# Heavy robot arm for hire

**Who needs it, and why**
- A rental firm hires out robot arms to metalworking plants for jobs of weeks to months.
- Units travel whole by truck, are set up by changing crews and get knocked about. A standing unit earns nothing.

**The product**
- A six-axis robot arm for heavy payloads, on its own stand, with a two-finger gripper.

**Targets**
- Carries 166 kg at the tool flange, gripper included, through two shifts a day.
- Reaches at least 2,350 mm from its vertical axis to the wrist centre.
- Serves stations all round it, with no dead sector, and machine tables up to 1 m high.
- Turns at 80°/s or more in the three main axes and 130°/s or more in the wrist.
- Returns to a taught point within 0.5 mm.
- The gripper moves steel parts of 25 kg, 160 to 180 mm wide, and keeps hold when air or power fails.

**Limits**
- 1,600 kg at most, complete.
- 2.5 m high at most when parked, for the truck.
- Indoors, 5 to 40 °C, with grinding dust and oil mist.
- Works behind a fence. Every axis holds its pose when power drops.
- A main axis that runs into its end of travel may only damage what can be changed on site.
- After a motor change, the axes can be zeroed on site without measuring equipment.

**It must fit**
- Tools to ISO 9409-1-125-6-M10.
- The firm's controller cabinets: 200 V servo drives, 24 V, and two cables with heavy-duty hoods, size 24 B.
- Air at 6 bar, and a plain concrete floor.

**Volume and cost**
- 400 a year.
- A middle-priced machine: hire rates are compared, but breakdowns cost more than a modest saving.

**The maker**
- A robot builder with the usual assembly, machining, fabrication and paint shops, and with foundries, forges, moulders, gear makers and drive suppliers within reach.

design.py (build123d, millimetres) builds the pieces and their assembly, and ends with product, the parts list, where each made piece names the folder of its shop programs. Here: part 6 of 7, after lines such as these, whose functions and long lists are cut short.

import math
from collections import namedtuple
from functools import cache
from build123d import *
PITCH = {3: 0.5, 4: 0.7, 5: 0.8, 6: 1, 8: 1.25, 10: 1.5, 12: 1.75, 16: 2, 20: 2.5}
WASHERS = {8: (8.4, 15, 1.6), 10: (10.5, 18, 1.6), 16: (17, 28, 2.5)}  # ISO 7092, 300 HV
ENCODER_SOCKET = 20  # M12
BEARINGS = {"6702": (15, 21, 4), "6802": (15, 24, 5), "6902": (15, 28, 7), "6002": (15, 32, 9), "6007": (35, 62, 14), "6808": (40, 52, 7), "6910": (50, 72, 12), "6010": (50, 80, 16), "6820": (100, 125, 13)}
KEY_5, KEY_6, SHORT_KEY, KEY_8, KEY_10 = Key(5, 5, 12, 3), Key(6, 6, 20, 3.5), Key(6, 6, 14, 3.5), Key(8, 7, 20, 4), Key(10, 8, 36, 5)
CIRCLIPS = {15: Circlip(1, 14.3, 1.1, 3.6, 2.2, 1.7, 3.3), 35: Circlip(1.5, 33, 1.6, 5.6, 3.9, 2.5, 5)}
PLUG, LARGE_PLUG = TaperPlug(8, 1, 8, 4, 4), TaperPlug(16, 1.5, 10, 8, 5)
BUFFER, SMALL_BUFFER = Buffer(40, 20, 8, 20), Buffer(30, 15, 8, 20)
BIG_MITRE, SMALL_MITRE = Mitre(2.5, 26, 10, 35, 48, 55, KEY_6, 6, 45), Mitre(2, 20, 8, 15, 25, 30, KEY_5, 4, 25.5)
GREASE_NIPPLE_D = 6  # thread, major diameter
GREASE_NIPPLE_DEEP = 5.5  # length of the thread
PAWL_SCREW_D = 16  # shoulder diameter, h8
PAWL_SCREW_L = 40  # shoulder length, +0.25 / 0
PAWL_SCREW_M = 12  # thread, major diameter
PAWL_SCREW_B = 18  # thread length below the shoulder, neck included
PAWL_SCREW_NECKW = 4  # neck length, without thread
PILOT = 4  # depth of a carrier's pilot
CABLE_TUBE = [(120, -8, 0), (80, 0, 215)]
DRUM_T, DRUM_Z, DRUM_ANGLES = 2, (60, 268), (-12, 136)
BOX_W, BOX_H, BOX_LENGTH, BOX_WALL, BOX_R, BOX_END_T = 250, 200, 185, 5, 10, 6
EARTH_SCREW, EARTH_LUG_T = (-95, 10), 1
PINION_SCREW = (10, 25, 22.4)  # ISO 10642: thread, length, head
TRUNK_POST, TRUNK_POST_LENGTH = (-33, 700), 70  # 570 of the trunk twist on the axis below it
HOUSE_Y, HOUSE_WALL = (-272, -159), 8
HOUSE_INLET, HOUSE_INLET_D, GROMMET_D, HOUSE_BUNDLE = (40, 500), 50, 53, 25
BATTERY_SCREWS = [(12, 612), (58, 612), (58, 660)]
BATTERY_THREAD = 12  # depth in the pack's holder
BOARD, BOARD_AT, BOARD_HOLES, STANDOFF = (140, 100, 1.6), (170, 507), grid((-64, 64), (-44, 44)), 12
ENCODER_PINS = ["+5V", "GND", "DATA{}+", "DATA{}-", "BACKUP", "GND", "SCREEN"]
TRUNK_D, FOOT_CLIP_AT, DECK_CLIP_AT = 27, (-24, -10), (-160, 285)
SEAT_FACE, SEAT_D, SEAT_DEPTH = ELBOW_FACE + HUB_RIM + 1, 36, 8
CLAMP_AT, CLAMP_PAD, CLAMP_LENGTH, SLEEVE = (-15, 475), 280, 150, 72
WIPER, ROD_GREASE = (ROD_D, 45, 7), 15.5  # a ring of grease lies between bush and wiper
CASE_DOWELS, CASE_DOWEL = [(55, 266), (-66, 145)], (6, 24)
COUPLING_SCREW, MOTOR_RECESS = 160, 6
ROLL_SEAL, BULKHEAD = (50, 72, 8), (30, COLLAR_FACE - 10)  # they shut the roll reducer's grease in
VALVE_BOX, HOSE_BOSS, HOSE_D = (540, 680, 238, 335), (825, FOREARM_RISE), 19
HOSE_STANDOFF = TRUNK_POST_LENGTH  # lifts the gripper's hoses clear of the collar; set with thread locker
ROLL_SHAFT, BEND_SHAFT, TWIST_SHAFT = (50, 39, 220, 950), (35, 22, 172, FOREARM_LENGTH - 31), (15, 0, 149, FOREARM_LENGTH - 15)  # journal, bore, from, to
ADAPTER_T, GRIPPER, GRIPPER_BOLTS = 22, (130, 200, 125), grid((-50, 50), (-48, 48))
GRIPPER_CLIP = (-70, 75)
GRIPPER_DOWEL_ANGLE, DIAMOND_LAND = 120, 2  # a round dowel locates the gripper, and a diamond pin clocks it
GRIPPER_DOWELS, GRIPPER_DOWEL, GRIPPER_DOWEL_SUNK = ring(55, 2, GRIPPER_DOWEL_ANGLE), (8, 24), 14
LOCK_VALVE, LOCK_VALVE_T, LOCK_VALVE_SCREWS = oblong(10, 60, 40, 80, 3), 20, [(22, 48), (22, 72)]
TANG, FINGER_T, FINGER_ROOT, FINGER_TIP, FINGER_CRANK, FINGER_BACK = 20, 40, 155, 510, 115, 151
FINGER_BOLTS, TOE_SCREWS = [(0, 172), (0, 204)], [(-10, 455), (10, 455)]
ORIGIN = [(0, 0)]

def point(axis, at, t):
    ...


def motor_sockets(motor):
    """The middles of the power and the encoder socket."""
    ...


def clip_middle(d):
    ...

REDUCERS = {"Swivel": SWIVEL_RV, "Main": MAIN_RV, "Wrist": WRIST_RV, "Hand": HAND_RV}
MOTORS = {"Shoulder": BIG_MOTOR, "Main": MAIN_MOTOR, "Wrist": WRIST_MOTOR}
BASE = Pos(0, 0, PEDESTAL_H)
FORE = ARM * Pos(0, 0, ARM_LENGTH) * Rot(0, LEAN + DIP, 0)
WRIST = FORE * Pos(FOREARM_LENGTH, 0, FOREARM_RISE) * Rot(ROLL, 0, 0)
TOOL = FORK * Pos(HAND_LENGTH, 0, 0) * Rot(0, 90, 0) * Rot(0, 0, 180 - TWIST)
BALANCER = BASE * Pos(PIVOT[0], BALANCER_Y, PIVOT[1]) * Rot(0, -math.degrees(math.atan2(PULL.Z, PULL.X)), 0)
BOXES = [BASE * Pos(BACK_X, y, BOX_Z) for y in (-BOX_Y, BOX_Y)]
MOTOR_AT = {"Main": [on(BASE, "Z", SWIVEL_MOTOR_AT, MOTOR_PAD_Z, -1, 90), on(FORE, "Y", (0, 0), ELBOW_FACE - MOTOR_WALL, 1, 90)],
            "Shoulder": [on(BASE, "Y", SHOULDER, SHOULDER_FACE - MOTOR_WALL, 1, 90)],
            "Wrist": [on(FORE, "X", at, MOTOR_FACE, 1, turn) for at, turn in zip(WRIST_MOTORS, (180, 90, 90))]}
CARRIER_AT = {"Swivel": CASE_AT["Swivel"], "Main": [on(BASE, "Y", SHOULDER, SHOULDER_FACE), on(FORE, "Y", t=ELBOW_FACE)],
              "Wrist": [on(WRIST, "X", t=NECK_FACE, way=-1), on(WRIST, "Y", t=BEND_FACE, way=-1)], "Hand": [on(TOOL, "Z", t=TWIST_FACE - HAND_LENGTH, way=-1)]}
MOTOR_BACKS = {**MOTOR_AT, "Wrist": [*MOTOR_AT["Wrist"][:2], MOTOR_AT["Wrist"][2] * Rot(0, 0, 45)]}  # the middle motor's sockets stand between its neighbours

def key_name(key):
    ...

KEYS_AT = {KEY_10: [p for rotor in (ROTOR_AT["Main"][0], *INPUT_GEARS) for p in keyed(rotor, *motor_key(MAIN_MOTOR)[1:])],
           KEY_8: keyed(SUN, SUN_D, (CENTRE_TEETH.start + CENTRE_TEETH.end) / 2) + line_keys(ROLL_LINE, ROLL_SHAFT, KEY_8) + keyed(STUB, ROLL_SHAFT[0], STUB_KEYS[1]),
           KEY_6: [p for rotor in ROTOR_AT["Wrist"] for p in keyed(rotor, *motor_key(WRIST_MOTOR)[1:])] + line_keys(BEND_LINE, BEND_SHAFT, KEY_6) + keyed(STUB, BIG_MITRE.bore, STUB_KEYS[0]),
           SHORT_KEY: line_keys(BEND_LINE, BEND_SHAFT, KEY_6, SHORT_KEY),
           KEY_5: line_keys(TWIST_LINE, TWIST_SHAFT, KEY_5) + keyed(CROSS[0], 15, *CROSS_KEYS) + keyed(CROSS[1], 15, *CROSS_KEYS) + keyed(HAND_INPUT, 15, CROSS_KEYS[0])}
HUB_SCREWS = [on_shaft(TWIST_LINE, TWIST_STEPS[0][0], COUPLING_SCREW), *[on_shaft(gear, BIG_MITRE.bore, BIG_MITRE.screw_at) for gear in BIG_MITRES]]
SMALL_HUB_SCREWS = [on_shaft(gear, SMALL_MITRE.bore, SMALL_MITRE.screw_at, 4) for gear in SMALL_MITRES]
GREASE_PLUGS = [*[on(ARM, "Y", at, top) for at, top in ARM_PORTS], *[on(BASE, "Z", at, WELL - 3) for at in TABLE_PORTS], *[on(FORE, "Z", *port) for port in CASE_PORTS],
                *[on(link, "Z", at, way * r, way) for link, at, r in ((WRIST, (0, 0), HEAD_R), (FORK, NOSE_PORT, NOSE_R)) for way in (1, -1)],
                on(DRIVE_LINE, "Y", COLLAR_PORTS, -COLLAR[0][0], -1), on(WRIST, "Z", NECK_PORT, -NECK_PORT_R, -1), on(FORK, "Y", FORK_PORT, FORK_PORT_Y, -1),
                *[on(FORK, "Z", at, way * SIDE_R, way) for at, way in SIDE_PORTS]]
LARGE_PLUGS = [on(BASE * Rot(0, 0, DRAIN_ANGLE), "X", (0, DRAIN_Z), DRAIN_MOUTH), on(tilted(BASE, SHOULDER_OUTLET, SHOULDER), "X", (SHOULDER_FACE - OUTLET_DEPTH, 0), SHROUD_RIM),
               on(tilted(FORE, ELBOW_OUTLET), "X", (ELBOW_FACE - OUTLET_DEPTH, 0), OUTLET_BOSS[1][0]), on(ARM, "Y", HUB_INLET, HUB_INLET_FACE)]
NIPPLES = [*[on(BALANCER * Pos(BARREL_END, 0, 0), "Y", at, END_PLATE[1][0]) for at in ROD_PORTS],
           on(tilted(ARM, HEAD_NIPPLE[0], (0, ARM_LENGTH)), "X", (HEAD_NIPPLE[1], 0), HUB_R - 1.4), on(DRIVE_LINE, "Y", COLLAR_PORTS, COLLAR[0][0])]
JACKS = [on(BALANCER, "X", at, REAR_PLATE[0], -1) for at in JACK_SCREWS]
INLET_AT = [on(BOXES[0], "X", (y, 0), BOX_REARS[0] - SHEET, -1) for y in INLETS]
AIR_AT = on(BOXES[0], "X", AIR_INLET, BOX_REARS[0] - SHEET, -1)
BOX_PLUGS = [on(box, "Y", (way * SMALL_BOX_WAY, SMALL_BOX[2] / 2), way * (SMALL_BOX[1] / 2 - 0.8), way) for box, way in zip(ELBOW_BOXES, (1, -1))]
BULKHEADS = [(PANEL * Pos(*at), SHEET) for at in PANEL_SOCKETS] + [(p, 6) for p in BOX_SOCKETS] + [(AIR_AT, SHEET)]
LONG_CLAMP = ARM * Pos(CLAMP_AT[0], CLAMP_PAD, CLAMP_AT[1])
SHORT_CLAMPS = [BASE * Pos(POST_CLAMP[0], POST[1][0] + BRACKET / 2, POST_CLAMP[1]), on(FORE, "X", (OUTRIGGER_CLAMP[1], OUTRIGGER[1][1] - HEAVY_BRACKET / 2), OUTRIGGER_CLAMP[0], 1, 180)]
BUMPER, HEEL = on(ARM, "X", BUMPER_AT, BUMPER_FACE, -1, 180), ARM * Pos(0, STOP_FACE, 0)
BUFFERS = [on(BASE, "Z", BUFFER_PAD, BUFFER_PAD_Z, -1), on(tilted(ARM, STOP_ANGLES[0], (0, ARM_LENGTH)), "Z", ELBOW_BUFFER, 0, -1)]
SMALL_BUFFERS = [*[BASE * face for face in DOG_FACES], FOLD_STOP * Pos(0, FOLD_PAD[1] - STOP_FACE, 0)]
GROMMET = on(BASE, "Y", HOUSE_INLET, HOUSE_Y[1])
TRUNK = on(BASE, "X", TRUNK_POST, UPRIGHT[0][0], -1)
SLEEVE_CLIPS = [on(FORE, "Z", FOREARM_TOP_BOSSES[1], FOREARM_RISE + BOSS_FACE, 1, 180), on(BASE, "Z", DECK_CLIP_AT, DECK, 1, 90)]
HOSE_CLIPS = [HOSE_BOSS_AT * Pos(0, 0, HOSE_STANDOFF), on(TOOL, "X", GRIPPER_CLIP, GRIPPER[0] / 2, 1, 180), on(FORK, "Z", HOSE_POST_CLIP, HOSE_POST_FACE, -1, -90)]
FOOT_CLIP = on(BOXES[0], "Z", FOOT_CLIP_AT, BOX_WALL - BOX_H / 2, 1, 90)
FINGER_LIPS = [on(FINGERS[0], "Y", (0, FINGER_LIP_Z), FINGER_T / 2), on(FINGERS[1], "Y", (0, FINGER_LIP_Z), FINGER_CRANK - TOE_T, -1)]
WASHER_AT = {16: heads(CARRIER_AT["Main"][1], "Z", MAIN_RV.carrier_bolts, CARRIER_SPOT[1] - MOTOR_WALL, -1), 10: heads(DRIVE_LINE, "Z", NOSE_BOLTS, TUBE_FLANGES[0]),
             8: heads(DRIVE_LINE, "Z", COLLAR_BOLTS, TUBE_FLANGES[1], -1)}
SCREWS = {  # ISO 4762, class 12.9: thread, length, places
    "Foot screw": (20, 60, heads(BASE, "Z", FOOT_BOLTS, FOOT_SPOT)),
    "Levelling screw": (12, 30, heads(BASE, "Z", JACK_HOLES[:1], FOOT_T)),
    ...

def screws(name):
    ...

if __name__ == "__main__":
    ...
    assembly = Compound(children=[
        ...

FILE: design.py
        *screws("Input gear screw"),  # Input gear screw
        *screws("Junction box screw"),  # Junction box screw
        *screws("Junction panel screw"),  # Junction panel screw
        *screws("Battery screw"),  # Battery screw
        *screws("Board screw"),  # Board screw
        *screws("Deck screw"),  # Deck screw
        *screws("Band screw"),  # Band screw
        *screws("Foot clip screw"),  # Foot clip screw
        *screws("Trunk clip screw"),  # Trunk clip screw
        *screws("Post clamp screw"),  # Post clamp screw
        *screws("Arm clamp screw"),  # Arm clamp screw
        *screws("Outrigger clamp screw"),  # Outrigger clamp screw
        *screws("Outrigger screw"),  # Outrigger screw
        *screws("Bumper screw"),  # Bumper screw
        *screws("Stop block screw"),  # Stop block screw
        *screws("Balancer head screw"),  # Balancer head screw
        *screws("Balancer front screw"),  # Balancer front screw
        *screws("Spring plate screw"),  # Spring plate screw
        *screws("Yoke screw"),  # Yoke screw
        *screws("Crank pin screw"),  # Crank pin screw
        *screws("Pivot pin screw"),  # Pivot pin screw
        *screws("Motor plate screw"),  # Motor plate screw
        *screws("Roll bearing screw"),  # Roll bearing screw
        *screws("Wrist motor screw"),  # Wrist motor screw
        *screws("Forearm screw"),  # Forearm screw
        *screws("Collar screw"),  # Collar screw
        *screws("Roll case screw"),  # Roll case screw
        *screws("Roll carrier screw"),  # Roll carrier screw
        *screws("Bend carrier screw"),  # Bend carrier screw
        *screws("Round cover screw"),  # Round cover screw
        *screws("Hand case screw"),  # Hand case screw
        *screws("Wrist bearing screw"),  # Wrist bearing screw
        *screws("Gear case screw"),  # Gear case screw
        *screws("Gear cover screw"),  # Gear cover screw
        *screws("Hose post screw"),  # Hose post screw
        *screws("Elbow guard screw"),  # Elbow guard screw
        *screws("Middle guard screw"),  # Middle guard screw
        *screws("Top guard screw"),  # Top guard screw
        *screws("Guard link screw"),  # Guard link screw
        *screws("Cable plate screw"),  # Cable plate screw
        *screws("Box carrier screw"),  # Box carrier screw
        *screws("Elbow box screw"),  # Elbow box screw
        *screws("Elbow lid screw"),  # Elbow lid screw
        *screws("Valve box screw"),  # Valve box screw
        *screws("Sleeve clip screw"),  # Sleeve clip screw
        *screws("Hose clip screw"),  # Hose clip screw
        *screws("Post clip screw, thread lock"),  # Post clip screw, thread lock
        *screws("Tool flange screw"),  # Tool flange screw
        *screws("Adapter screw"),  # Adapter screw
        *screws("Gripper screw"),  # Gripper screw
        *screws("Lock valve screw"),  # Lock valve screw
        *screws("Finger screw"),  # Finger screw
        *screws("Toe screw"),  # Toe screw
        *screws("Finger lip screw"),  # Finger lip screw
    ])

    # ======== Pieces
    ORANGE, BLACK, CREAM, STEEL, DARK = "#e2702f paint", "#2b2c2e paint", "#e3dfc6 paint", "ground steel", "blackened steel"
    IRON, ALLOY, PLATE, MILD, THIN = "ductile iron", "aluminium A356", "aluminium 6061-T6", "mild steel S235", "steel DC01"
    made = [
        (MILD, CREAM, "Floor plate, Pedestal leg, Pedestal rail, Pedestal top"),
        (THIN, CREAM, "Pedestal cover"),
        ("cast iron", ORANGE, "Foot"),
        (IRON, ORANGE, "Column, Turntable, Lower arm, Wrist body, Wrist fork"),
        (IRON, BLACK, "Balancer head"),
        (ALLOY, ORANGE, "Junction box, Elbow housing, Forearm tube, Elbow box"),
        (PLATE, ORANGE, "Motor plate, Roll collar, Wrist gear case, Wrist gear cover, Wrist round cover"),
        (MILD, ORANGE, "Connector box, Spare box, Box back, Box frame, Barrel, Barrel flange, Box stand, Sleeve outrigger"),
        (THIN, ORANGE, "Drum cover, Connector panel, Spare panel, Box roof, Box side cover, Junction panel, Elbow box lid"),
        (THIN, BLACK, "Long sleeve clamp, Short sleeve clamp, Cable plate, Guard link"),
        (THIN, DARK, "Roll bearing plate, Wrist bearing plate"),
        (MILD, BLACK, "Bolt ring, Balancer front plate, Stop block, Heel block, Finger toe, Finger lip, Sleeve post, Elbow guard, Middle guard, Top guard, Top guard leg, Box carrier, Hose post"),
        ("steel C45", DARK, "Yoke, Tool flange, Gripper adapter, Spring plate, Pinion washer"),
        ("structural steel S355", DARK, "Swivel pawl"),
        ("steel C45", STEEL, "Cable tube, Bearing spacer"),
        ("alloy steel 42CrMo4", DARK, "Crank pin, Pivot pin"),
        ("alloy steel 42CrMo4", "chrome", "Balancer rod"),
        ("alloy steel 42CrMo4", STEEL, "Roll shaft, Bend shaft, Twist shaft, Bend stub shaft, Cross shaft, Idler pin"),
        ("case-hardening steel 16MnCr5", STEEL, "Centre gear, Swivel pinion, Roll motor gear, Bend motor gear, Roll idler, Bend idler, Roll wheel, Bend wheel, Wrist spur gear, Idler gear"),
        ("phosphor bronze", "bronze", "Guide bush"),
        ("acetal (POM)", "black plastic", "Spring guide, Cable bush"),
        ("spring steel", DARK, "Outer spring, Inner spring"),
        (PLATE, BLACK, "Straight finger, Cranked finger"),
        ("FR4", "green", "Encoder board"),
    ]
    pieces = {name: {"folder": name.lower().replace(" ", "_"), "material": material, "finish": finish} for material, finish, names in made for name in names.split(", ")}
    pieces["Drum cover"]["inside"] = BLACK

    def buy(name, what, material, finish, grams, threads=()):
        pieces[name] = {"bought": what, "material": material, "finish": finish, "grams": grams, **({"threads": list(threads)} if threads else {})}

    def threads(axis, m, start, end, places=ORIGIN, male=False, pitch=None):
        return [{"male": male, "d": m, "pitch": pitch or PITCH[m], "from": point(axis, at, start), "to": point(axis, at, end)} for at in places]

    RATIO = {"Swivel": 50, "Main": 200, "Wrist": 72, "Hand": 75}
    for name, kind, rated, kg, finish in (("Swivel", "hollow", 3140, 78, DARK), ("Main", "solid", 4900, 57, DARK), ("Wrist", "hollow", 980, 10, DARK), ("Hand", "solid", 490, 5.5, ORANGE)):
        rv = REDUCERS[name]
        unit = f"{kind} cycloidal reducer {rv.flange} x {rv.length}, {RATIO[name]}:1, {rated} N m, 1 arcmin, with angular contact main bearings and lip seal"
        buy(f"{name} reducer case", unit, "steel", finish, 280 * kg)
        buy(f"{name} reducer carrier", unit, "steel", STEEL, 625 * kg, threads("Z", rv.carrier_m, 0, 2 * rv.carrier_m, rv.carrier_bolts))
        buy(f"{name} reducer bearing", unit, "bearing steel", STEEL, 27 * kg)
        buy(f"{name} reducer seal", unit, "rubber FKM", "#6b3a30 rubber", kg)
        buy(f"{name} reducer case O-ring", unit, "rubber NBR", "black rubber", round(0.027 * rv.body))
        buy(f"{name} reducer input", unit, "steel", STEEL, 40 * kg)
        pieces[f"{name} reducer O-ring"] = {"bought": f"ORING {rv.o_ring}x3"}
    for name, rating, kg in (("Shoulder", "5.5 kW, 26 N m", 31), ("Main", "4.5 kW, 22 N m", 25), ("Wrist", "2 kW, 9.5 N m", 11)):
        motor = MOTORS[name]
        unit = f"AC servo motor 200 V, {rating}, 3000 rpm at most, {motor.side} flange, with 24 V spring brake{' of 45 N m' if name == 'Shoulder' else ''} and absolute encoder"
        buy(f"{name} motor stator", unit, "steel", "#1c1d1f paint", 560 * kg)
        buy(f"{name} motor rotor", unit, "steel", STEEL, 260 * kg, threads("Z", 10, motor.shaft_length, motor.shaft_length - 25) if motor.shaft > 30 else ())
        buy(f"{name} motor brake", unit, "steel", "#1c1d1f paint", 155 * kg)
        buy(f"{name} motor encoder", unit, "aluminium", "#1c1d1f paint", 25 * kg)
        pieces[f"{name} motor O-ring"] = {"bought": f"ORING {motor.o_ring}x3"}
    for size, (bore, d, width) in BEARINGS.items():
        for side, share in (("inner", 0.0018), ("outer", 0.0028)):
            buy(f"Bearing {size} {side}", f"deep groove ball bearing {size}-2RS C3, {bore} x {d} x {width}", "bearing steel", STEEL, round(share * (d * d - bore * bore) * width))
    for key in KEYS_AT:
        buy(key_name(key), f"round-ended shaft key, {key.w} wide, {key.h} high, {key.length} long", "steel", STEEL, round(0.007 * key.w * key.h * key.length))
    pieces.update({name: {"bought": f"ISO4762 M{m}x{length}", "finish": "zinc steel" if name == "Column screw" else DARK} for name, (m, length, _) in SCREWS.items()})
    pieces["Anchor stud"] = {"bought": "ROD M20x70", "hosted": True}  # the host is the concrete floor, where the stud goes on for 170 in resin
    standard = {"Anchor nut": "ISO4032 M20", "Inlet nut": "ISO10511 M4", "Terminal box nut": "ISO7040 M5", "Tool dowel": "ISO2338 10x30", "Motor plate dowel": "ISO2338 {}x{}".format(*CASE_DOWEL),
                "Gripper dowel": "ISO2338 {}x{}".format(*GRIPPER_DOWEL), "Jack screw": "ISO4026 M12x20", "Pinion screw": "ISO10642 M{}x{}".format(*PINION_SCREW),
                "Set screw": "ISO4026 M6x8", "Small set screw": "ISO4026 M4x5", "Cable tube O-ring": f"ORING {CABLE_TUBE[1][0]}x3"}
    pieces.update({name: {"bought": what} for name, what in standard.items()})
    for (d, sizes), grams in zip(CIRCLIPS.items(), (0.7, 4)):
        buy(f"Circlip {d}", f"shaft circlip DIN 471 {d} x {sizes.t}, groove {sizes.groove} x {sizes.slot}", "spring steel", DARK, grams)
        pieces[f"Circlip {d}"]["flexible"] = True
    for name, plug, finish, grams in (("Grease plug", PLUG, DARK, 2.5), ("Cover grease plug", PLUG, ORANGE, 2.5), ("Large grease plug", LARGE_PLUG, DARK, 12.3)):
        buy(name, f"taper screw plug DIN906 M{plug.d}x{plug.pitch}, steel, hexagon socket {plug.key}", MILD, finish, grams,
            [{**thread, "taper": "1:16"} for thread in threads("Z", plug.d, 0, -plug.length, male=True, pitch=plug.pitch)])
    buy("Wave washer", "wave spring washer for an 80 bore, 5.5 high when free, 750 N at 3", "spring steel", DARK, 14)
    buy("Shim", "ground spacer washer 15 x 18 x 1", "steel", STEEL, 0.6)
    for m, (bore, d, t) in WASHERS.items():
        buy(f"Washer {m}", f"hardened washer ISO 7092 M{m}, 300 HV, {bore} x {d} x {t}", "steel", DARK, round(0.0062 * (d * d - bore * bore) * t, 1))
    for name, size, grams in (("Stop buffer", BUFFER, 55), ("Small stop buffer", SMALL_BUFFER, 30)):
        buy(name, f"urethane stop buffer {size.d} x {size.height}, 90 Shore A, on a steel plate with a stud M{size.m} x {size.stud}", "rubber", "black rubber", grams, threads("Z", size.m, 0, -size.stud, male=True))
    buy("Pawl screw", f"shoulder screw {PAWL_SCREW_D} x {PAWL_SCREW_L}, M{PAWL_SCREW_M}, ISO 7379, 12.9", "alloy steel 12.9", DARK, 108.2,
        threads("Z", PAWL_SCREW_M, -PAWL_SCREW_NECKW, -PAWL_SCREW_B, male=True))
    buy("Grease nipple", "grease nipple M6, DIN 71412 A, straight", "zinc steel", "zinc steel", 3.1, threads("Z", GREASE_NIPPLE_D, -GREASE_NIPPLE_DEEP, 0, male=True))
    buy("Rod wiper", "double-lipped rod wiper seal {} x {} x {}, nbr".format(*WIPER), "rubber NBR", "black rubber", 9)
    buy("Bearing cup", f"rubber damping cup for a 6702 bearing in a {BEND_SHAFT[1]} tube, nbr 70", "rubber NBR", "black rubber", 0.4)
    buy("Roll shaft seal", "rotary shaft seal {} x {} x {}, type A, fkm".format(*ROLL_SEAL), "rubber FKM", "#6b3a30 rubber", 30)
    buy("Inlet grommet", f"split sealing grommet for a {HOUSE_INLET_D} hole and a {HOUSE_BUNDLE} bundle, IP54", "rubber EPDM", "black rubber", 35)
    buy("Stop seat plug", f"blanking plug for a {SEAT_D} hole", "rubber EPDM", "#55585a rubber", 8)
    buy("Gripper diamond pin", f"diamond dowel pin, hardened and ground, shank {GRIPPER_DOWEL[0]} p6 x {GRIPPER_DOWEL_SUNK}, {GRIPPER_DOWEL[1]} long, lands {DIAMOND_LAND} wide", "steel", STEEL, 8)
    buy("Centring sleeve", "hardened centring sleeve 18 x 13 x 12", "steel", STEEL, 11)
    buy("Box grommet", "rubber grommet sleeve for a 20 hole, 16 long", "rubber EPDM", "black rubber", 3)
    neck = threads("Z", 16, 0, -13, male=True, pitch=1.5)
    buy("Anchor washer", "large washer ISO 7093 M20", "steel", "zinc steel", 77)
    INLET_PARTS = [("Inlet housing", "Inlet insert", "Supply plug"), ("Signal inlet housing", "Signal inlet insert", "Signal plug")]
    # The 6 mm2 cores of axes 1 to 3 take the 40 A contacts; the wrist motors and the six brakes take those of 16 A, and the base's earth the frame
    for (housing, insert, hood), modules in zip(INLET_PARTS, ("three 4-pole 40 A and three 8-pole 16 A crimp modules, coding pins on one long side", "six 10 A crimp modules, coding pins at one end")):
        buy(housing, f"heavy-duty connector 24 B: bulkhead housing with locking levers, {modules}", "aluminium", "#9a9da0 paint", 210)
        buy(insert, pieces[housing]["bought"], "PC", "grey plastic", 160)
        buy(hood, f"heavy-duty hood 24 B with gland, for {modules}", "aluminium", "#9a9da0 paint", 460)
    buy("Terminal box", "die-cast enclosure 125 x 80 x 80, IP65", "aluminium", "#4b493c paint", 520)
    buy("Round socket", "M12 panel socket, 5-way, M16 neck", "brass", "nickel", 25, neck)
    buy("Cable gland", "brass cable gland M20", "brass", "nickel", 32, threads("Z", 20, 0, -13, male=True, pitch=1.5))
    buy("Gland nut", "lock nut M20 x 1.5", "brass", "nickel", 7, threads("Z", 20, 0, 4, pitch=1.5))
    buy("Air fitting", "push-in bulkhead fitting for 8 mm hose, M16", "brass", "nickel", 28, neck)
    buy("Panel nut", "lock nut M16 x 1.5", "brass", "nickel", 5, threads("Z", 16, 0, 4, pitch=1.5))
    buy("Edge trim", "rubber edge trim, 2.5 m", "rubber EPDM", "black rubber", 520)
    buy("Large blanking plug", "blanking plug for a 40 hole", "rubber EPDM", ORANGE, 15)
    buy("Small blanking plug", "blanking plug for a 20 hole", "rubber EPDM", "black rubber", 4)
    buy("Cable tube seal", "lipped grease seal for an 80 tube in a 100 bore", "rubber", "black rubber", 60)
    buy("Wrist end cap", "end cover seal 70 x 8, nbr", "rubber", "black rubber", 30)
    buy("Board standoff", "hexagon standoff M3 x 12, male-female", "brass", "nickel", 2, threads("Z", 3, 0, -6, male=True) + threads("Z", 3, STANDOFF, STANDOFF - 7.5))
    for name, length in (("Trunk standoff", TRUNK_POST_LENGTH), ("Hose standoff", HOSE_STANDOFF)):
        buy(name, f"hexagon standoff M6 x {length}, male-female", "steel", "zinc steel", 79, threads("Z", 6, 0, -12, male=True) + threads("Z", 6, length, length - 15))
    buy("Trunk clip", f"rubber-lined P-clip {TRUNK_D}", "steel", "zinc steel", 28)
    buy("Hose clip", f"rubber-lined P-clip {HOSE_D}", "steel", "zinc steel", 19)
    buy("Sleeve clip", f"rubber-lined P-clip {SLEEVE}", "steel", "zinc steel", 55)
    buy("Encoder battery", "primary lithium battery pack 3.6 V 17 Ah, fused, in its holder", "ABS", "black plastic", 190, threads("Y", 5, HOUSE_Y[0] + HOUSE_WALL, HOUSE_Y[0] + HOUSE_WALL + BATTERY_THREAD, BATTERY_SCREWS))
    buy("Bumper", "urethane wedge buffer on a steel plate, 100 x 44", "steel", "#e8c020 plastic", 330)
    buy("Eye bush", "wrapped composite bush 40 x 44 x 50", "steel", "bronze", 95)
    buy("Coupling", "Oldham coupling 42 across, keyed bores 22 and 15", "steel", DARK, 500, threads("Y", 6, 21, TWIST_SHAFT[0] / 2, [(0, COUPLING_SCREW)]))
    for name, gear, grams in (("Large bevel gear", BIG_MITRE, 290), ("Small bevel gear", SMALL_MITRE, 60)):
        buy(name, f"hardened mitre gear, module {gear.module}, {gear.count} teeth, bore {gear.bore}", "steel", STEEL, grams, threads("Y", gear.screw, gear.hub / 2, gear.bore / 2, [(0, gear.screw_at)]))
    buy("Valve box", "enclosed 5/2 solenoid valve 24 V 2 W with sensor inputs; its spring returns it to shut the jaws", "aluminium", "#d8d5c8 paint", 1300)
    buy("Gripper body", "long-stroke parallel gripper: double-acting air cylinder with rack and pinion, roller-guided jaws, 30 stroke a jaw, 1200 N at 6 bar, with a closing spring that keeps 400 N without air, "
        "and two jaw sensors", "aluminium", "#45463e paint", 6000,
        [hole for m, places in ((6, [GRIPPER_CLIP]), (4, LOCK_VALVE_SCREWS)) for hole in threads("X", m, GRIPPER[0] / 2, GRIPPER[0] / 2 - 12, places)])
    buy("Lock valve", "double pilot-operated check valve, flanged on the gripper's ports with O-rings: it shuts the air in when the supply or a hose fails", "aluminium", "#45463e paint", 110)
    buy("Gripper jaw", pieces["Gripper body"]["bought"], "steel", DARK, 2700, threads("X", 12, TANG / 2, -TANG / 2, FINGER_BOLTS))
    # The two jaws share the cylinder's force, and press with 510 N each after friction. On dry steel the pads hold 2 x 0.6 x 510 N, which is 62 kg at rest
    # and half of that at 1 g of acceleration; the flange's payload is the robot's own
    buy("Finger pad", "nitrile gripper pad 36 x 26 x 5, 60 Shore A", "rubber NBR", "black rubber", 6)

    # ======== Order of assembly. Each step also says which body its copies move with, and how they are joined.
    # Liquid gasket on the flat joints of elbow, forearm and wrist, and sealant on the grease plugs, are not drawn
    bodies, joins = {"base": []}, []

    def way(link, x, y, z):
        return (link * Pos(x, y, z)).position - link.position

    def spot(link, x=0.0, y=0.0, z=0.0):
        return (link * Pos(x, y, z)).position

    def each(name, *numbers):
        return [f"{name}-{k}" for k in numbers]

    def put(body, names, source, travel, **joined):
        names = [names] if isinstance(names, str) else names
        for name, owner in zip(names, [body] * len(names) if isinstance(body, str) else body):
            bodies.setdefault(owner, []).append(name)
        joins.extend([name, other, how] for how, others in joined.items() for other in others.split(", ") for name in names)
        return {"put": names, "from": source, "travel": travel}

    def screw_in(body, name, numbers=None, travel=None):
        _, length, places = SCREWS[name]
        sides = {}
        for k in numbers or range(1, len(places) + 1):
            sides.setdefault(tuple(round(v, 6) + 0.0 for v in way(places[k - 1], 0, 0, 1)), []).append(f"{name}-{k}")
        return [put(body, names, source, travel or length + 2) for source, names in sides.items()]

    def led(step, *path):
        return {"put": step["put"], "path": list(path)}

    def screw_round(body, name, numbers=None):
        """A ring of screws, each brought in from its own side."""
        _, length, places = SCREWS[name]
        chosen = {k: places[k - 1] for k in numbers or range(1, len(places) + 1)}
        middle = sum((place.position for place in chosen.values()), Vector()) / len(chosen)
        return [led(put(body, f"{name}-{k}", UP, 0), way(place, 0, 0, length + 2), (place.position - middle) * 3) for k, place in chosen.items()]

    def group(name, steps, source, travel):
        return [{"group": name, "steps": steps}, {"put": ["@" + name], "from": source, "travel": travel}]

    def bearing(size, k, inner, outer, source, travel):
        """inner, outer: the body and the copy that each ring is pressed to; None where it slides."""
        rings = [f"Bearing {size} inner-{k}", f"Bearing {size} outer-{k}"]
        joins.extend([race, other, "press"] for race, (_, other) in zip(rings, (inner, outer)) if other)
        return put([inner[0], outer[0]], rings, source, travel)

    def key(size, k, body, shaft):
        return put(body, f"{key_name(size)}-{k}", way(KEYS_AT[size][k - 1], 1, 0, 0), size.sunk + 1, press=shaft)

    def headless(body, name, *numbers):
        places = {"Set screw": HUB_SCREWS, "Small set screw": SMALL_HUB_SCREWS, "Grease plug": GREASE_PLUGS}[name]
        return [put(body, f"{name}-{k}", way(places[k - 1], 0, 0, 1), 14) for k in numbers]

    def turn_in(body, name, *numbers):
        places = {"Large grease plug": LARGE_PLUGS, "Grease nipple": NIPPLES, "Jack screw": JACKS, "Stop buffer": BUFFERS, "Small stop buffer": SMALL_BUFFERS}[name]
        return [put(body, f"{name}-{k}", way(places[k - 1], 0, 0, 1), 30) for k in numbers]

    def washers(m, aside):
        """A ring of washers, each brought in along its screw, or from its own side."""
        middle = sum((place.position for place in WASHER_AT[m]), Vector()) / len(WASHER_AT[m])
        return [led(put("forearm", f"Washer {m}-{k}", UP, 0), *([way(place, 0, 0, 5), (place.position - middle) * 3] if aside else [way(place, 0, 0, 320)])) for k, place in enumerate(WASHER_AT[m], 1)]

    def reducer(name, k, case, carrier, source, travel, feed=None):
        parts = {f"case-{k}": case, f"carrier-{k}": carrier, f"bearing-{2 * k - 1}": case, f"bearing-{2 * k}": case, f"seal-{k}": case, f"case O-ring-{k}": case, **({f"input-{k}": feed} if feed else {})}
        return [put(list(parts.values()), [f"{name} reducer {part}" for part in parts], source, travel),
                put(carrier, f"{name} reducer O-ring-{k}", way(CARRIER_AT[name][k - 1], 0, 0, -1), 10)]

    def motor(name, k, body, rotor, size, key_number):
        out = way(MOTOR_AT[name][k - 1], 0, 0, 1)
        return [put([body, body, body, rotor], [f"{name} motor {part}-{k}" for part in ("stator", "brake", "encoder", "rotor")], -out, 10),
                put(body, f"{name} motor O-ring-{k}", out, 70), key(size, key_number, rotor, f"{name} motor rotor-{k}")]

    def through_panel(body, name, k):
        out = way(BULKHEADS[k - 1][0], 0, 0, 1)
        return [put(body, name, out, 20), put(body, f"Panel nut-{k}", -out, 15)]

    UP, FAR, FRONT = Vector(0, 0, 1), Vector(0, 1, 0), Vector(1, 0, 0)
    AHEAD, ABOVE, ASIDE, OUT, PULLED = way(FORE, 1, 0, 0), way(FORE, 0, 0, 1), way(WRIST, 0, 1, 0), way(TOOL, 0, 0, 1), way(BALANCER, 1, 0, 0)
    rail_legs = ((1, 3), (3, 4), (4, 2), (2, 1)) * 2

    pedestal = [
        put("base", each("Floor plate", 1, 2), UP, 10),
        *[put("base", f"Pedestal leg-{k}", UP, 10, weld=f"Floor plate-{(k + 1) // 2}") for k in range(1, 5)],
        *[put("base", f"Pedestal rail-{k + 1}", way(Rot(0, 0, 90 * k), 0, 1, 0), 260, weld=", ".join(each("Pedestal leg", *legs))) for k, legs in enumerate(rail_legs)],
        put("base", "Pedestal top-1", UP, 10, weld=", ".join(each("Pedestal leg", 1, 2, 3, 4) + each("Pedestal rail", 5, 6, 7, 8))),
        *[put("base", each(f"Anchor {part}", *range(1, 9)), UP, 80) for part in ("stud", "washer", "nut")]]
    joins += [["Pedestal rail-2", "Floor plate-2", "weld"], ["Pedestal rail-4", "Floor plate-1", "weld"]]

    # The base is built in a turn-over stand, where the carrier's screws are reached through the foot, and is then craned onto the pedestal
    base = [
        put("base", "Foot-1", UP, 20), put("pawl", "Swivel pawl-1", -FRONT, 40), put("base", "Pawl screw-1", -FRONT, 65), *screw_in("base", "Levelling screw"), *screw_in("base", "Foot wing screw"),
        *group("column", [put("base", "Column-1", UP, 10), put("base", "Cable tube O-ring-1", -UP, 80, press="Column-1"), put("base", "Cable tube-1", -UP, 290), *screw_in("base", "Cable tube screw"),
                          put("base", "Cable bush-1", -UP, 100, press="Cable tube-1"), *turn_in("base", "Large grease plug", 1)], UP, 150),
        put("base", each("Bolt ring", 1, 2, 3, 4), UP, 280), *screw_in("base", "Column screw"),
        put("base", "Drum cover-1", way(Rot(0, 0, sum(DRUM_ANGLES) / 2), 1, 0, 0), 400), *screw_in("base", "Drum cover screw"),
        *group("turntable", [
            put("turntable", "Turntable-1", UP, 10), *[led(step, UP * 650) for step in headless("turntable", "Grease plug", 5, 6)],
            *turn_in("turntable", "Large grease plug", 2), led(*turn_in("turntable", "Stop buffer", 1), -UP * 30, FAR * 400),
            put("turntable", "Edge trim-1", -UP, 70, glue="Turntable-1"), put("turntable", "Cable tube seal-1", -UP, 120, press="Turntable-1"),
            # Gear and bearing are pressed on at the bench, with the anvil under the input, in the carrier's bore; the standing outer ring then slides into its H7 seat
            *group("swivel reducer", [*reducer("Swivel", 1, "turntable", "base", -UP, 10, "swivel input"), key(KEY_8, 1, "swivel input", "Swivel reducer input-1"),
                                      put("swivel input", "Centre gear-1", UP, 60, press="Swivel reducer input-1"),
                                      bearing("6820", 1, ("swivel input", "Swivel reducer input-1"), ("turntable", None), UP, 20)], -UP, 120),
            *screw_in("turntable", "Swivel case screw"), *turn_in("turntable", "Small stop buffer", 1, 2)], UP, 220),
        *screw_in("base", "Swivel carrier screw")]

    swivel = [
        *group("base", base, UP, 50), *screw_round("base", "Foot screw"), led(put("base", "Cable bush-2", UP, 0, press="Cable tube-1"), UP * 40, -FAR * 60, UP * 600),
        *[led(step, -FRONT * 30, UP * 600) for step in (put("turntable", "Trunk standoff-1", UP, 0), put("turntable", "Trunk clip-1", UP, 0), *screw_in("turntable", "Trunk clip screw"))],
        *group("swivel motor", [*motor("Main", 1, "turntable", "swivel rotor", KEY_10, 1), put("swivel rotor", "Swivel pinion-1", -UP, 60), put("swivel rotor", "Pinion washer-1", -UP, 20),
                                put("swivel rotor", "Pinion screw-1", -UP, 30)], UP, 680),
        *screw_in("turntable", "Swivel motor screw", travel=620), put("turntable", "Large blanking plug-1", UP, 20, press="Turntable-1")]

    def main_motor(name, k, n, body, rotor):
        return group(f"{rotor} and motor", [*motor(name, k, body, rotor, KEY_10, n + 1), put(rotor, f"Main reducer input-{n}", FAR, 60), *screw_in(rotor, "Input gear screw", [n])], -FAR, 320)

    shoulder = [
        {"group": "lower arm", "steps": [
            put("arm", "Lower arm-1", UP, 10), *reducer("Main", 1, "arm", "turntable", -FAR, 130), *screw_in("arm", "Shoulder case screw"),
            *reducer("Main", 2, "arm", "forearm", -FAR, 130), *screw_in("arm", "Elbow case screw"),
            *[led(step, FAR * 150) for step in headless("arm", "Grease plug", 1, 2, 3, 4)],
            put("arm", "Bumper-1", way(BUMPER, 0, 0, 1), 20), *screw_in("arm", "Bumper screw"), put("arm", ["Stop block-1", "Heel block-1"], -FAR, 80), *screw_in("arm", "Stop block screw"),
            *turn_in("arm", "Small stop buffer", 3), *turn_in("arm", "Stop buffer", 2), put("arm", each("Stop seat plug", *range(1, 6)), -FAR, 20, press="Lower arm-1"),
            *turn_in("arm", "Grease nipple", 3), led(*turn_in("arm", "Large grease plug", 4), FAR * 150)]},
        {"put": ["@lower arm"], "path": [FAR * (PILOT + 0.5), PULLED * 200, UP * 600]},
        *screw_in("turntable", "Shoulder carrier screw"), *main_motor("Shoulder", 1, 1, "turntable", "shoulder rotor"), *screw_in("turntable", "Shoulder motor screw"),
        put("arm", "Crank pin-1", FAR, 140), *screw_in("arm", "Crank pin screw")]

    balancer = [
        *group("balancer", [
            put("balancer", "Balancer front plate-1", UP, 10), put("balancer", each("Guide bush", 1, 2), -PULLED, 40, press="Balancer front plate-1"),
            put("balancer", each("Rod wiper", 1, 2), PULLED, 20, press="Balancer front plate-1"), *turn_in("balancer", "Grease nipple", 1, 2),
            *[step for k in (1, 2) for step in group(f"barrel {k}", [put("balancer", f"Barrel-{k}", UP, 10), put("balancer", f"Barrel flange-{k}", -PULLED, 10, weld=f"Barrel-{k}"),
                                                                     put("balancer", f"Barrel flange-{k + 2}", PULLED, 10, weld=f"Barrel-{k}")], -PULLED, 440)],
            *screw_in("balancer", "Balancer front screw"), put("balancer", each("Outer spring", 1, 2) + each("Inner spring", 1, 2), -PULLED, 420),
            *[step for k in (1, 2) for step in group(f"rod {k}", [put("rods", f"Balancer rod-{k}", UP, 10), put("rods", f"Spring plate-{k}", -PULLED, 20),
                                                                  *screw_in("rods", "Spring plate screw", [k]), put("rods", f"Spring guide-{k}", PULLED, 500)], -PULLED, 600)],
            put("rods", "Yoke-1", PULLED, 20), *screw_in("rods", "Yoke screw"), put("rods", "Eye bush-2", FAR, 60, press="Yoke-1"),
            put("balancer", "Balancer head-1", -PULLED, 20), *screw_in("balancer", "Balancer head screw"), *turn_in("balancer", "Jack screw", 1, 2, 3, 4),
            put("balancer", "Eye bush-1", FAR, 60, press="Balancer head-1")], UP, 600),
        put("turntable", "Pivot pin-1", FAR, 240), *screw_in("turntable", "Pivot pin screw")]

    def cross_shaft(k, body):
        shaft = f"Cross shaft-{k}"
        fit = ((body, shaft), ("fork", "Wrist gear case-1"), ASIDE, 70)
        return [*group(f"cross shaft {k}", [put(body, shaft, UP, 10), key(KEY_5, 2 * k + 1, body, shaft), put(body, f"Small bevel gear-{k + 1}", -ASIDE, 30),
                                            *headless(body, "Small set screw", k + 1)], -ASIDE, 80),
                bearing("6002", 2 * k - 1, *fit), put(body, f"Bearing spacer-{k}", ASIDE, 60), bearing("6002", 2 * k, *fit)]

    def spur_gear(k, body):
        return [key(KEY_5, 2 * k + 2, body, f"Cross shaft-{k}"), put(body, f"Wrist spur gear-{k}", ASIDE, 40, press=f"Cross shaft-{k}"), put(body, f"Circlip 15-{k}", ASIDE, 20)]

    def geared(axis, k):
        """Motor gear and idler go in meshed, as the idler's teeth lie between the gear's bearings."""
        gear, idler, rotor, body = f"{axis} motor gear-1", f"{axis} idler-1", f"{axis.lower()} rotor", f"{axis.lower()} idler"
        fits = [bearing(size, 2 * k + first + n, inner, ("forearm", None), source, 20) for size, first, inner in (("6808", -1, (rotor, gear)), ("6002", 4, (body, idler)))
                for n, source in enumerate((-AHEAD, AHEAD))]
        return group(f"motor gear {k}", [put(rotor, gear, UP, 10), put(body, idler, -AHEAD, 130), *fits], -AHEAD, 450)

    def steady(k, source):
        return [bearing("6702", k, ("twist shaft", "Twist shaft-1"), ("bend shaft", None), source, 550),
                put("bend shaft", f"Bearing cup-{k}", source, 550, snap=f"Bearing 6702 outer-{k}", press="Bend shaft-1")]

    forearm = [
        put("forearm", "Elbow housing-1", UP, 10), *turn_in("forearm", "Large grease plug", 3), put("forearm", each("Motor plate dowel", 1, 2), -AHEAD, 360, press="Elbow housing-1"),
        *group("roll shaft", [put("roll shaft", "Roll shaft-1", UP, 10), bearing("6010", 1, ("roll shaft", "Roll shaft-1"), ("forearm", None), -AHEAD, 50),
                              key(KEY_8, 2, "roll shaft", "Roll shaft-1")], AHEAD, 80),
        put("forearm", "Wave washer-1", AHEAD, 700), put("forearm", "Roll bearing plate-1", AHEAD, 700), *screw_in("forearm", "Roll bearing screw", travel=40),
        *group("roll wheel", [put("roll shaft", "Roll wheel-1", UP, 10, press="Roll shaft-1"), bearing("6007", 1, ("bend shaft", None), ("roll shaft", "Roll wheel-1"), -AHEAD, 20)], -AHEAD, 470),
        *geared("Roll", 1),

        put("forearm", "Forearm tube-1", AHEAD, 700), *washers(10, True), *screw_round("forearm", "Forearm screw"),
        put("forearm", "Roll shaft seal-1", AHEAD, 60, press="Forearm tube-1"), key(KEY_8, 3, "roll shaft", "Roll shaft-1"),
        *group("roll reducer", [put("forearm", "Roll collar-1", UP, 10), *reducer("Wrist", 1, "forearm", "wrist", -AHEAD, 100, "roll shaft"), *screw_in("forearm", "Roll case screw"),
                                *turn_in("forearm", "Grease nipple", 4), *headless("forearm", "Grease plug", 13)], AHEAD, 60),
        *washers(8, True), *screw_round("forearm", "Collar screw"), put("wrist", "Wrist body-1", AHEAD, 20), *screw_round("wrist", "Roll carrier screw"),
        *group("bend shaft", [
            put("bend shaft", "Bend shaft-1", UP, 10),
            bearing("6007", 2, ("bend shaft", "Bend shaft-1"), ("wrist", "Wrist body-1"), AHEAD, 50),  # the outer ring is a push fit, kept on its shoulder by the balls
            bearing("6802", 1, ("twist shaft", None), ("bend shaft", "Bend shaft-1"), -AHEAD, 10),
            key(SHORT_KEY, 1, "bend shaft", "Bend shaft-1"), put("bend shaft", "Large bevel gear-1", AHEAD, 40), *headless("bend shaft", "Set screw", 2)], AHEAD, 1120),
        led(key(KEY_6, 4, "bend shaft", "Bend shaft-1"), way(KEYS_AT[KEY_6][3], KEY_6.h, 0, 0), -AHEAD * 420),
        put("bend shaft", "Bend wheel-1", -AHEAD, 420, press="Bend shaft-1"), put("bend shaft", "Circlip 35-1", -AHEAD, 420),
        *geared("Bend", 2),
        *group("twist shaft", [
            put("twist shaft", "Twist shaft-1", UP, 10), *steady(1, -AHEAD), *steady(2, AHEAD),
            bearing("6902", 1, ("twist shaft", "Twist shaft-1"), ("bend shaft", None), AHEAD, 30), put("twist shaft", "Shim-2", AHEAD, 30), key(KEY_5, 2, "twist shaft", "Twist shaft-1"),
            put("twist shaft", "Small bevel gear-1", AHEAD, 30), *headless("twist shaft", "Small set screw", 1)], AHEAD, 1150),
        put("twist shaft", "Shim-1", -AHEAD, 400), led(key(KEY_5, 1, "twist shaft", "Twist shaft-1"), way(KEYS_AT[KEY_5][0], KEY_5.h, 0, 0), -AHEAD * 400),
        put("twist shaft", "Coupling-1", -AHEAD, 380),
        led(*headless("twist shaft", "Set screw", 1), way(HUB_SCREWS[0], 0, 0, 20), -AHEAD * 400), *headless("forearm", "Grease plug", 7, 8),
        put("forearm", "Motor plate-1", -AHEAD, 350), *screw_in("forearm", "Motor plate screw"),
        *[step for k, rotor in enumerate(("roll rotor", "bend rotor"), 1) for step in group(f"wrist motor {k}", motor("Wrist", k, "forearm", rotor, KEY_6, k), -AHEAD, 380)],
        *screw_in("forearm", "Wrist motor screw", range(1, 9), 320),
        *group("wrist motor 3", motor("Wrist", 3, "forearm", "twist shaft", KEY_6, 3), -AHEAD, 380), *screw_round("forearm", "Wrist motor screw", range(9, 13)),
        put("wrist", "Wrist end cap-1", AHEAD, 20, press="Wrist body-1"),
        *group("fork", [
            put("fork", "Wrist fork-1", UP, 10), *reducer("Wrist", 2, "fork", "wrist", -ASIDE, 70, "bend input"),
            *group("bend stub", [put("bend input", "Bend stub shaft-1", UP, 10), key(KEY_8, 4, "bend input", "Bend stub shaft-1"), key(KEY_6, 5, "bend input", "Bend stub shaft-1"),
                                 put("bend input", "Large bevel gear-2", ASIDE, 40), *headless("bend input", "Set screw", 3)], ASIDE, 190),
            put("fork", "Wrist round cover-1", -ASIDE, 40), *screw_in("fork", "Round cover screw"), put("fork", "Cover grease plug-1", -ASIDE, 14),
            *group("hand reducer", [*reducer("Hand", 1, "fork", "flange", OUT, 10, "twist input"), key(KEY_5, 7, "twist input", "Hand reducer input-1"),
                                    put("twist input", "Small bevel gear-4", -OUT, 30), *headless("twist input", "Small set screw", 4)], OUT, 80),
            *screw_in("fork", "Hand case screw")], -ASIDE, 150),
        *screw_in("wrist", "Bend carrier screw"),
        bearing("6910", 1, ("fork", "Wrist gear case-1"), ("wrist", "Wrist body-1"), ASIDE, 40),  # the spigot slides into the inner ring, which its balls keep in place
        *group("wrist gear case", [
            put("fork", "Wrist gear case-1", UP, 10), *cross_shaft(1, "first cross shaft"), *cross_shaft(2, "second cross shaft"), put("fork", "Idler pin-1", ASIDE, 50, press="Wrist gear case-1"),
            put("fork", "Wrist bearing plate-1", ASIDE, 40), *screw_in("fork", "Wrist bearing screw", travel=40), *spur_gear(1, "first cross shaft"), *spur_gear(2, "second cross shaft"),
            *group("idler", [put("idler", "Idler gear-1", UP, 10), bearing("6002", 5, ("fork", "Idler pin-1"), ("idler", "Idler gear-1"), ASIDE, 20)], ASIDE, 30),
            put("fork", "Circlip 15-3", ASIDE, 20)], ASIDE, 80),
        *screw_in("fork", "Gear case screw"), put("fork", "Wrist gear cover-1", ASIDE, 10), *screw_in("fork", "Gear cover screw"),
        put("fork", "Hose post-1", ASIDE, 10), *screw_in("fork", "Hose post screw"),
        *headless("wrist", "Grease plug", 9, 10, 14), *headless("fork", "Grease plug", 11, 12, 15, 16, 17), put("flange", "Tool flange-1", OUT, 10), *screw_in("flange", "Tool flange screw"),
        *group("box carrier", [put("forearm", "Box carrier-1", UP, 10), put("forearm", "Terminal box-3", FAR, 20), *screw_in("forearm", "Elbow terminal box screw", travel=100)], -FAR, 200),
        *screw_in("forearm", "Box carrier screw", travel=250)]
    joins.append(["Wrist reducer input-2", "Bend stub shaft-1", "press"])  # the roll shaft slides on its key in the other input

    elbow = [{"group": "forearm", "steps": forearm}, {"put": ["@forearm"], "path": [-FAR * 18, UP * 700]}, *washers(16, False), *screw_in("forearm", "Elbow carrier screw"),
             *main_motor("Main", 2, 2, "forearm", "elbow rotor"), *screw_in("forearm", "Elbow motor screw")]

    boxes = [
        *[step for k, box in enumerate(("Connector box-1", "Spare box-1"), 1) for step in group(f"base box {k}", [
            put("base", box, UP, 10), put("base", f"Box back-{k}", FRONT, 10, weld=box), put("base", f"Box frame-{k}", -FRONT, 10, weld=box)], -FRONT, 220)],
        *[led(step, UP * 25, -FRONT * 250) for step in (put("base", "Trunk clip-2", UP, 0), *screw_in("base", "Foot clip screw"))],
        *screw_in("base", "Box screw"), *screw_in("base", "Earth screw", travel=220), put("turntable", "Junction box-1", -FAR, 260), *screw_in("turntable", "Junction box screw"),
        {**put("turntable", "Encoder battery-1", -UP, 125), "path": [-UP * 125, -FAR * 150]}, *screw_in("turntable", "Battery screw"),
        put("turntable", each("Board standoff", 1, 2, 3, 4), -FAR, 130), put("turntable", "Encoder board-1", -FAR, 130), *screw_in("turntable", "Board screw"),
        put("turntable", "Box stand-1", -FAR, 160), put("turntable", "Sleeve post-1", FAR, 160), *screw_in("turntable", "Deck screw"), *screw_in("turntable", "Band screw"),
        put("forearm", "Sleeve outrigger-1", FAR, 200), *screw_in("forearm", "Outrigger screw"), put("forearm", "Elbow guard-1", -FAR, 360), *screw_in("forearm", "Elbow guard screw"),
        put("forearm", "Cable plate-1", -FAR, 200), *screw_in("forearm", "Cable plate screw"),
        put("forearm", each("Elbow box", 1, 2), -FAR, 100), *screw_in("forearm", "Elbow box screw"),
        led(put("forearm", "Box grommet-1", UP, 0, press="Elbow box-1, Elbow box-2"), ABOVE * 25, -FAR * 100),
        *[led(put("forearm", f"Small blanking plug-{k + 2}", UP, 0, press=f"Elbow box-{k}"), way(BOX_PLUGS[k - 1], 0, 0, 10), -FAR * 100) for k in (1, 2)],
        *[step for k in range(3, 7) for step in through_panel("forearm", f"Round socket-{k}", k)],
        put("forearm", "Valve box-1", FAR, 50), *screw_in("forearm", "Valve box screw"),
        put("turntable", "Short sleeve clamp-1", FAR, 90), *screw_in("turntable", "Post clamp screw"), put("arm", "Long sleeve clamp-1", FAR, 90), *screw_in("arm", "Arm clamp screw"),
        put("forearm", "Short sleeve clamp-2", -ABOVE, 90), *screw_in("forearm", "Outrigger clamp screw"), put("forearm", "Sleeve clip-1", ABOVE, 50), *screw_in("forearm", "Sleeve clip screw", [1]),
        put("turntable", "Sleeve clip-2", FAR, 100), *screw_in("turntable", "Sleeve clip screw", [2])]

    covers = [
        led(put("turntable", "Inlet grommet-1", UP, 0, press="Junction box-1"), FAR * 20, UP * 600),
        *group("connector panel", [
            put("base", "Connector panel-1", UP, 10), *through_panel("base", "Air fitting-1", 7),
            *[put("base", [f"{housing}-1", f"{insert}-1"], -FRONT, 30) for housing, insert, _ in INLET_PARTS], *screw_in("base", "Inlet screw"), put("base", each("Inlet nut", *range(1, 9)), FRONT, 15)], -FRONT, 30),
        *group("spare panel", [put("base", "Spare panel-1", UP, 10), put("base", "Terminal box-2", -FRONT, 20), *screw_in("base", "Spare terminal box screw", travel=100),
                               put("base", each("Terminal box nut", 1, 2), FRONT, 15)], -FRONT, 100),
        *screw_in("base", "Box panel screw"),
        *group("junction panel", [
            put("turntable", "Junction panel-1", UP, 10), *[step for k in (1, 2) for step in through_panel("turntable", f"Round socket-{k}", k)],
            put("turntable", each("Cable gland", 1, 2), -FAR, 20), put("turntable", each("Gland nut", 1, 2), FAR, 15),
            put("turntable", ["Large blanking plug-2", *each("Small blanking plug", 1, 2)], -FAR, 30, press="Junction panel-1")], -FAR, 100),
        *screw_in("turntable", "Junction panel screw"), put("forearm", each("Elbow box lid", 1, 2), -FAR, 20), *screw_in("forearm", "Elbow lid screw"),
        *group("top guard", [put("forearm", "Top guard-1", UP, 10), put("forearm", "Top guard leg-1", AHEAD, 10, weld="Top guard-1")], -AHEAD, 420),
        *screw_in("forearm", "Top guard screw"), put("forearm", "Middle guard-1", -AHEAD, 420), *screw_in("forearm", "Middle guard screw"),
        put("forearm", "Guard link-1", -FAR, 200), *screw_in("forearm", "Guard link screw"),
        put("base", "Box roof-1", -FRONT, 220), put("base", "Box side cover-1", -FAR, 20), *screw_in("base", "Box cover screw"),
        put("base", "Terminal box-1", -FAR, 20), *screw_in("base", "Base terminal box screw"),
        put("turntable", "Terminal box-4", UP, 20), *screw_in("turntable", "Deck terminal box screw"),
        led(put("base", "Pedestal cover-1", UP, 0), -UP * 170, -FAR * 720), *screw_in("base", "Pedestal cover screw"),
        *[put("base", f"{hood}-1", -FRONT, 50, press=f"{housing}-1") for housing, _, hood in INLET_PARTS]]  # a hood is latched by its housing's levers

    gripper = [
        put("flange", "Tool dowel-1", OUT, 20, press="Tool flange-1"), put("flange", "Gripper adapter-1", OUT, 20), *screw_in("flange", "Adapter screw"),
        put("flange", ["Gripper dowel-1", "Gripper diamond pin-1"], OUT, 20, press="Gripper adapter-1"),
        put(["flange", "far jaw", "near jaw"], ["Gripper body-1", *each("Gripper jaw", 1, 2)], OUT, 20), *screw_in("flange", "Gripper screw"),
        put("flange", "Lock valve-1", way(TOOL, 1, 0, 0), 20), *screw_in("flange", "Lock valve screw"),
        *[step for body, finger, numbers in (("far jaw", "Straight finger-1", (1, 2)), ("near jaw", "Cranked finger-1", (3, 4)))
          for step in (put(body, each("Centring sleeve", *numbers), way(TOOL, 1, 0, 0), 80), put(body, finger, way(TOOL, 1, 0, 0), 80), *screw_in(body, "Finger screw", numbers))],
        put("near jaw", "Finger toe-1", OUT, 60), *screw_in("near jaw", "Toe screw"),
        put("far jaw", "Finger pad-1", OUT, 70, glue="Straight finger-1"), put("near jaw", "Finger pad-2", OUT, 70, glue="Finger toe-1"),
        put("far jaw", "Finger lip-1", OUT, 60), led(*screw_in("far jaw", "Finger lip screw", [1, 2]), way(FINGER_LIPS[0], 0, 0, 26), OUT * 100),
        put("near jaw", "Finger lip-2", OUT, 60), led(*screw_in("near jaw", "Finger lip screw", [3, 4]), way(FINGER_LIPS[1], 0, 0, 26), OUT * 100),
        put("forearm", "Hose standoff-1", FAR, 20),
        *[step for k, body in enumerate(("forearm", "flange")) for step in (put(body, f"Hose clip-{k + 1}", way(HOSE_CLIPS[k], 0, 0, 1), 30), *screw_in(body, "Hose clip screw", [k + 1]))],
        put("fork", "Hose clip-3", way(HOSE_CLIPS[2], 0, 0, 1), 30), led(*screw_in("fork", "Post clip screw, thread lock"), way(HOSE_CLIPS[2], 0, 0, 40), ASIDE * 400)]

    # ======== Wiring. The controller stands in a cabinet of its own and is left out; it gives, through the two supply cables:
    #   200 V three-phase from six servo drives, 20 A (axes 1 and 3), 24 A (axis 2) and 9 A (wrist) at rated torque, three times that for a second;
    #   protective earth, to the earth screw in the base and by a core of its own to each motor, which is bolted to bare metal on its link;
    #   24 V, 1.2 A for each spring brake, in its motor's cable: the stop circuit drops the drives' contactor and all six brake outputs;
    #   5 V, 0.5 A for the six encoders, fused and shared out on the encoder board, with 3.6 V of back-up from the battery;
    #   24 V, 0.5 A for the gripper's valve and its two jaw sensors. Air at 6 bar comes in beside them.
    # Through axis 1 the motors' cores run loose, fine-stranded and greased, so that they take the twist; a sleeve sheathes them wherever they are outside a box.
    # Beyond the trunk clip they go on as screened cables, whose braids are bonded to their earth cores there and to the plugs' shells at the motors.
    # Each encoder cable's drain wire has a pin at both ends.
    # M8 and M12 sockets of 24 V follow IEC 60947-5-2: 1 brown +24 V, 3 blue 0 V. The motors' 5 + PE inserts have U, V and W on 1, 2 and 6, earth on 3, and the brake on 4 and 5.
    # The terminal boxes on base and elbow and the two rear sockets at the elbow serve the plant's own equipment and are left unwired
    def end(copy, by, place, out=(0, 0, 1), **more):
        return {"on": copy, "by": by, "at": spot(place), "out": way(place, *out), **more}

    def hold(copy, place, along):
        return {**({"by": copy} if copy else {}), "at": spot(place), "along": way(place, *along).normalized()}

    def stripped(place, along):
        return {"by": "strip", "body": "turntable", **hold(None, place, along)}

    def clip(copy, place, d):
        return hold(copy, place * Pos(clip_middle(d)[0], 0, clip_middle(d)[1]), (0, 1, 0))

    def via(link, *places):
        return [spot(link, *p) for p in places]

    def tied(*run):
        return {"via": list(run), "cover": "ties"}

    def sheathed(*run, cover="sleeve"):
        return {"via": list(run), "cover": cover}

    def sleeved(*run):
        return {"via": list(run), "cover": f"grey sleeve {SLEEVE - 2}"}

    def cable(kind, start, finish, nets, first=1, amps=0.1, far=1):
        colours = "brown white blue black grey pink clear".split()
        return {"kind": kind, "from": start, "to": finish, "cores": [[net, str(first + k), str(far + k), colours[k], amps] for k, net in enumerate(nets)]}

    def hose(start, finish, d=8):
        return {"kind": f"PU hose {d}x{d - 2}", "d": d, "from": start, "to": finish}

    AXES = [("Main", 1, (0, 0, -1)), ("Shoulder", 1, (1, 0, 0)), ("Main", 2, (0, 1, 0)), ("Wrist", 1, (0, 0, 1)), ("Wrist", 2, (0, 0, 1)), ("Wrist", 3, (0, 0, 1))]
    MOTOR_PINS = (1, 2, 6, 3, 4, 5)
    plugs, power, loose = {}, [], []
    for n, (name, k, out) in enumerate(AXES, 1):
        size, amps, plug = {"Shoulder": (6, 24, "M40 6"), "Main": (6, 20, "M40 6"), "Wrist": (1.5, 9, "M23 6")}[name]  # at rated torque, without end
        for kind, part, by, at, side in zip("me", ("brake", "encoder"), (plug, "M12 8"), motor_sockets(MOTORS[name]), (MOTORS[name].socket, ENCODER_SOCKET)):
            plugs[f"{kind}{n}"] = end(f"{name} motor {part}-{k}", by, MOTOR_BACKS[name][k - 1] * Pos(at + Vector(out) * side / 2), out, keyed=f"insert turned for axis {n}")
        strip = {1: "swivel strip", 2: "shoulder strip"}.get(n, "arm strip")
        cores = [*[(f"{phase}{n}", size, colour, amps) for phase, colour in zip("UVW", ("brown", "black", "grey"))], (f"PE{n}", size, "green-yellow", 0),
                 (f"BRAKE{n}+", 0.75, "red", 1.2), (f"BRAKE{n}-", 0.75, "blue", 1.2)]
        loose += [[net, f"power.{pin}", f"{strip}.{pin}", f"{mm2} mm2 {colour} PTFE flex 600 V", load] for pin, (net, mm2, colour, load) in enumerate(cores, 6 * n - 5)]
        power.append({"kind": f"4x{size} + 2x0.75 screened PTFE robot cable", "from": strip, "to": f"m{n}",
                      "cores": [[net, str(6 * n - 5 + k), str(MOTOR_PINS[k]), f"{colour} {mm2} mm2", load] for k, (net, mm2, colour, load) in enumerate(cores)]})
    for name in ("m2", "e2"):  # these pass the glands first
        plugs[name]["fitted_in_place"] = True
    sockets = {f"J{n}": {"board": "Encoder board-1", "ref": f"J{n}", "keyed": "lengths and coloured housings"} for n in range(1, 9)}
    PAIRS, THIN_PAIRS = [f"3x2x{mm2} screened twisted pair robot cable" for mm2 in (0.25, 0.14)]  # the thin ones take the twist of axis 1
    encoders = {n: cable(PAIRS, f"J{n + 1}", f"e{n}", [net.format(n) for net in ENCODER_PINS]) for n in range(1, 7)}
    TOOL_NETS, USER_NETS = ["24V", "OPEN", "0V", "VALVE", "SHUT"], ["24V", "OUT{}", "0V", "IN{}"]
    NECK_END, MOUTH = Pos(0, 0, -13) * Rot(180, 0, 0), Pos(0, 0, 20)

    def socket(k, side):
        return end(f"Round socket-{k}", "M12 5", BULKHEADS[k - 1][0] * MOUTH, keyed="coloured ring") if side > 0 else end(f"Round socket-{k}", "solder", BULKHEADS[k - 1][0] * NECK_END, pitch=1.5)

    def lead(name, ends, run, cables, after=None, **more):
        return {"name": name, **({"after": after} if after else {}), "ends": ends, "runs": [run], "cables": cables, **more}

    harnesses = [
        {"name": "Main", "after": "Valve box screw-1",
         "ends": {"power": end("Inlet insert-1", "lead", INLET_AT[0] * Pos(0, 0, -12), (0, 0, -1), row=UP, pitch=1.5, keyed="coding pins"),
                  "signal": end("Signal inlet insert-1", "lead", INLET_AT[1] * Pos(0, 0, -12), (0, 0, -1), row=UP, pitch=1.5, keyed="coding pins"),
                  "earth": end("Earth screw-1", "ring M5", BOXES[0] * Pos(-BOX_END_T, *EARTH_SCREW), (0, 1, 0), row=-FRONT),
                  "air": end("Air fitting-1", "fitting", AIR_AT * NECK_END), "valve": end("Valve box-1", "fitting", FORE * Pos(VALVE_BOX[0], 110, 318), (-1, 0, 0)),
                  "user1": socket(1, -1), "user2": socket(2, -1), "tool": socket(4, 1),
                  **{name: plug for name, plug in plugs.items() if name != "e2"}, **{f"J{n}": sockets[f"J{n}"] for n in (1, 2, 4, 5, 6, 7)},
                  "swivel strip": stripped(BASE * Pos(-40, -60, 755), (-0.55, -0.85, 0)), "shoulder strip": stripped(BASE * Pos(226, -240, 482), (0, -1, 0)),
                  "arm strip": stripped(BASE * Pos(42, -102, 470), (0, -0.1, -1))},
         "holds": {"foot": clip("Trunk clip-2", FOOT_CLIP, TRUNK_D), "trunk": clip("Trunk clip-1", TRUNK * Pos(0, 0, TRUNK_POST_LENGTH), TRUNK_D),
                   "well": hold(None, BASE * Pos(38, -100, 575), (0, 0, -1)), "inlet": hold("Inlet grommet-1", GROMMET * Pos(0, 0, -HOUSE_WALL / 2), (0, 0, -1)),
                   "box": hold(None, BASE * Pos(105, -232, 515), (1, 0, 0)),
                   "window": hold(None, BASE * Pos(-350, -217, 366), (-1, 0.1, 0)), "deck": clip("Sleeve clip-2", SLEEVE_CLIPS[1], SLEEVE),
                   "post": hold("Short sleeve clamp-1", SHORT_CLAMPS[0] * Pos(0, SLEEVE / 2, 0), (0, 0, 1)), "arm": hold("Long sleeve clamp-1", LONG_CLAMP * Pos(0, SLEEVE / 2, 0), (0, 0, 1)),
                   "outrigger": hold("Short sleeve clamp-2", SHORT_CLAMPS[1] * Pos(0, SLEEVE / 2, 0), (0, 0, 1)), "forearm": clip("Sleeve clip-1", SLEEVE_CLIPS[0], SLEEVE),
                   "motors": {"tie": "Top guard-1", **hold(None, FORE * Pos(180, -113, 330), (1, 0, 0))},
                   "guard": {"tie": "Middle guard-1", **hold(None, FORE * Pos(0, -226, 185), (1, 0, 0))}},
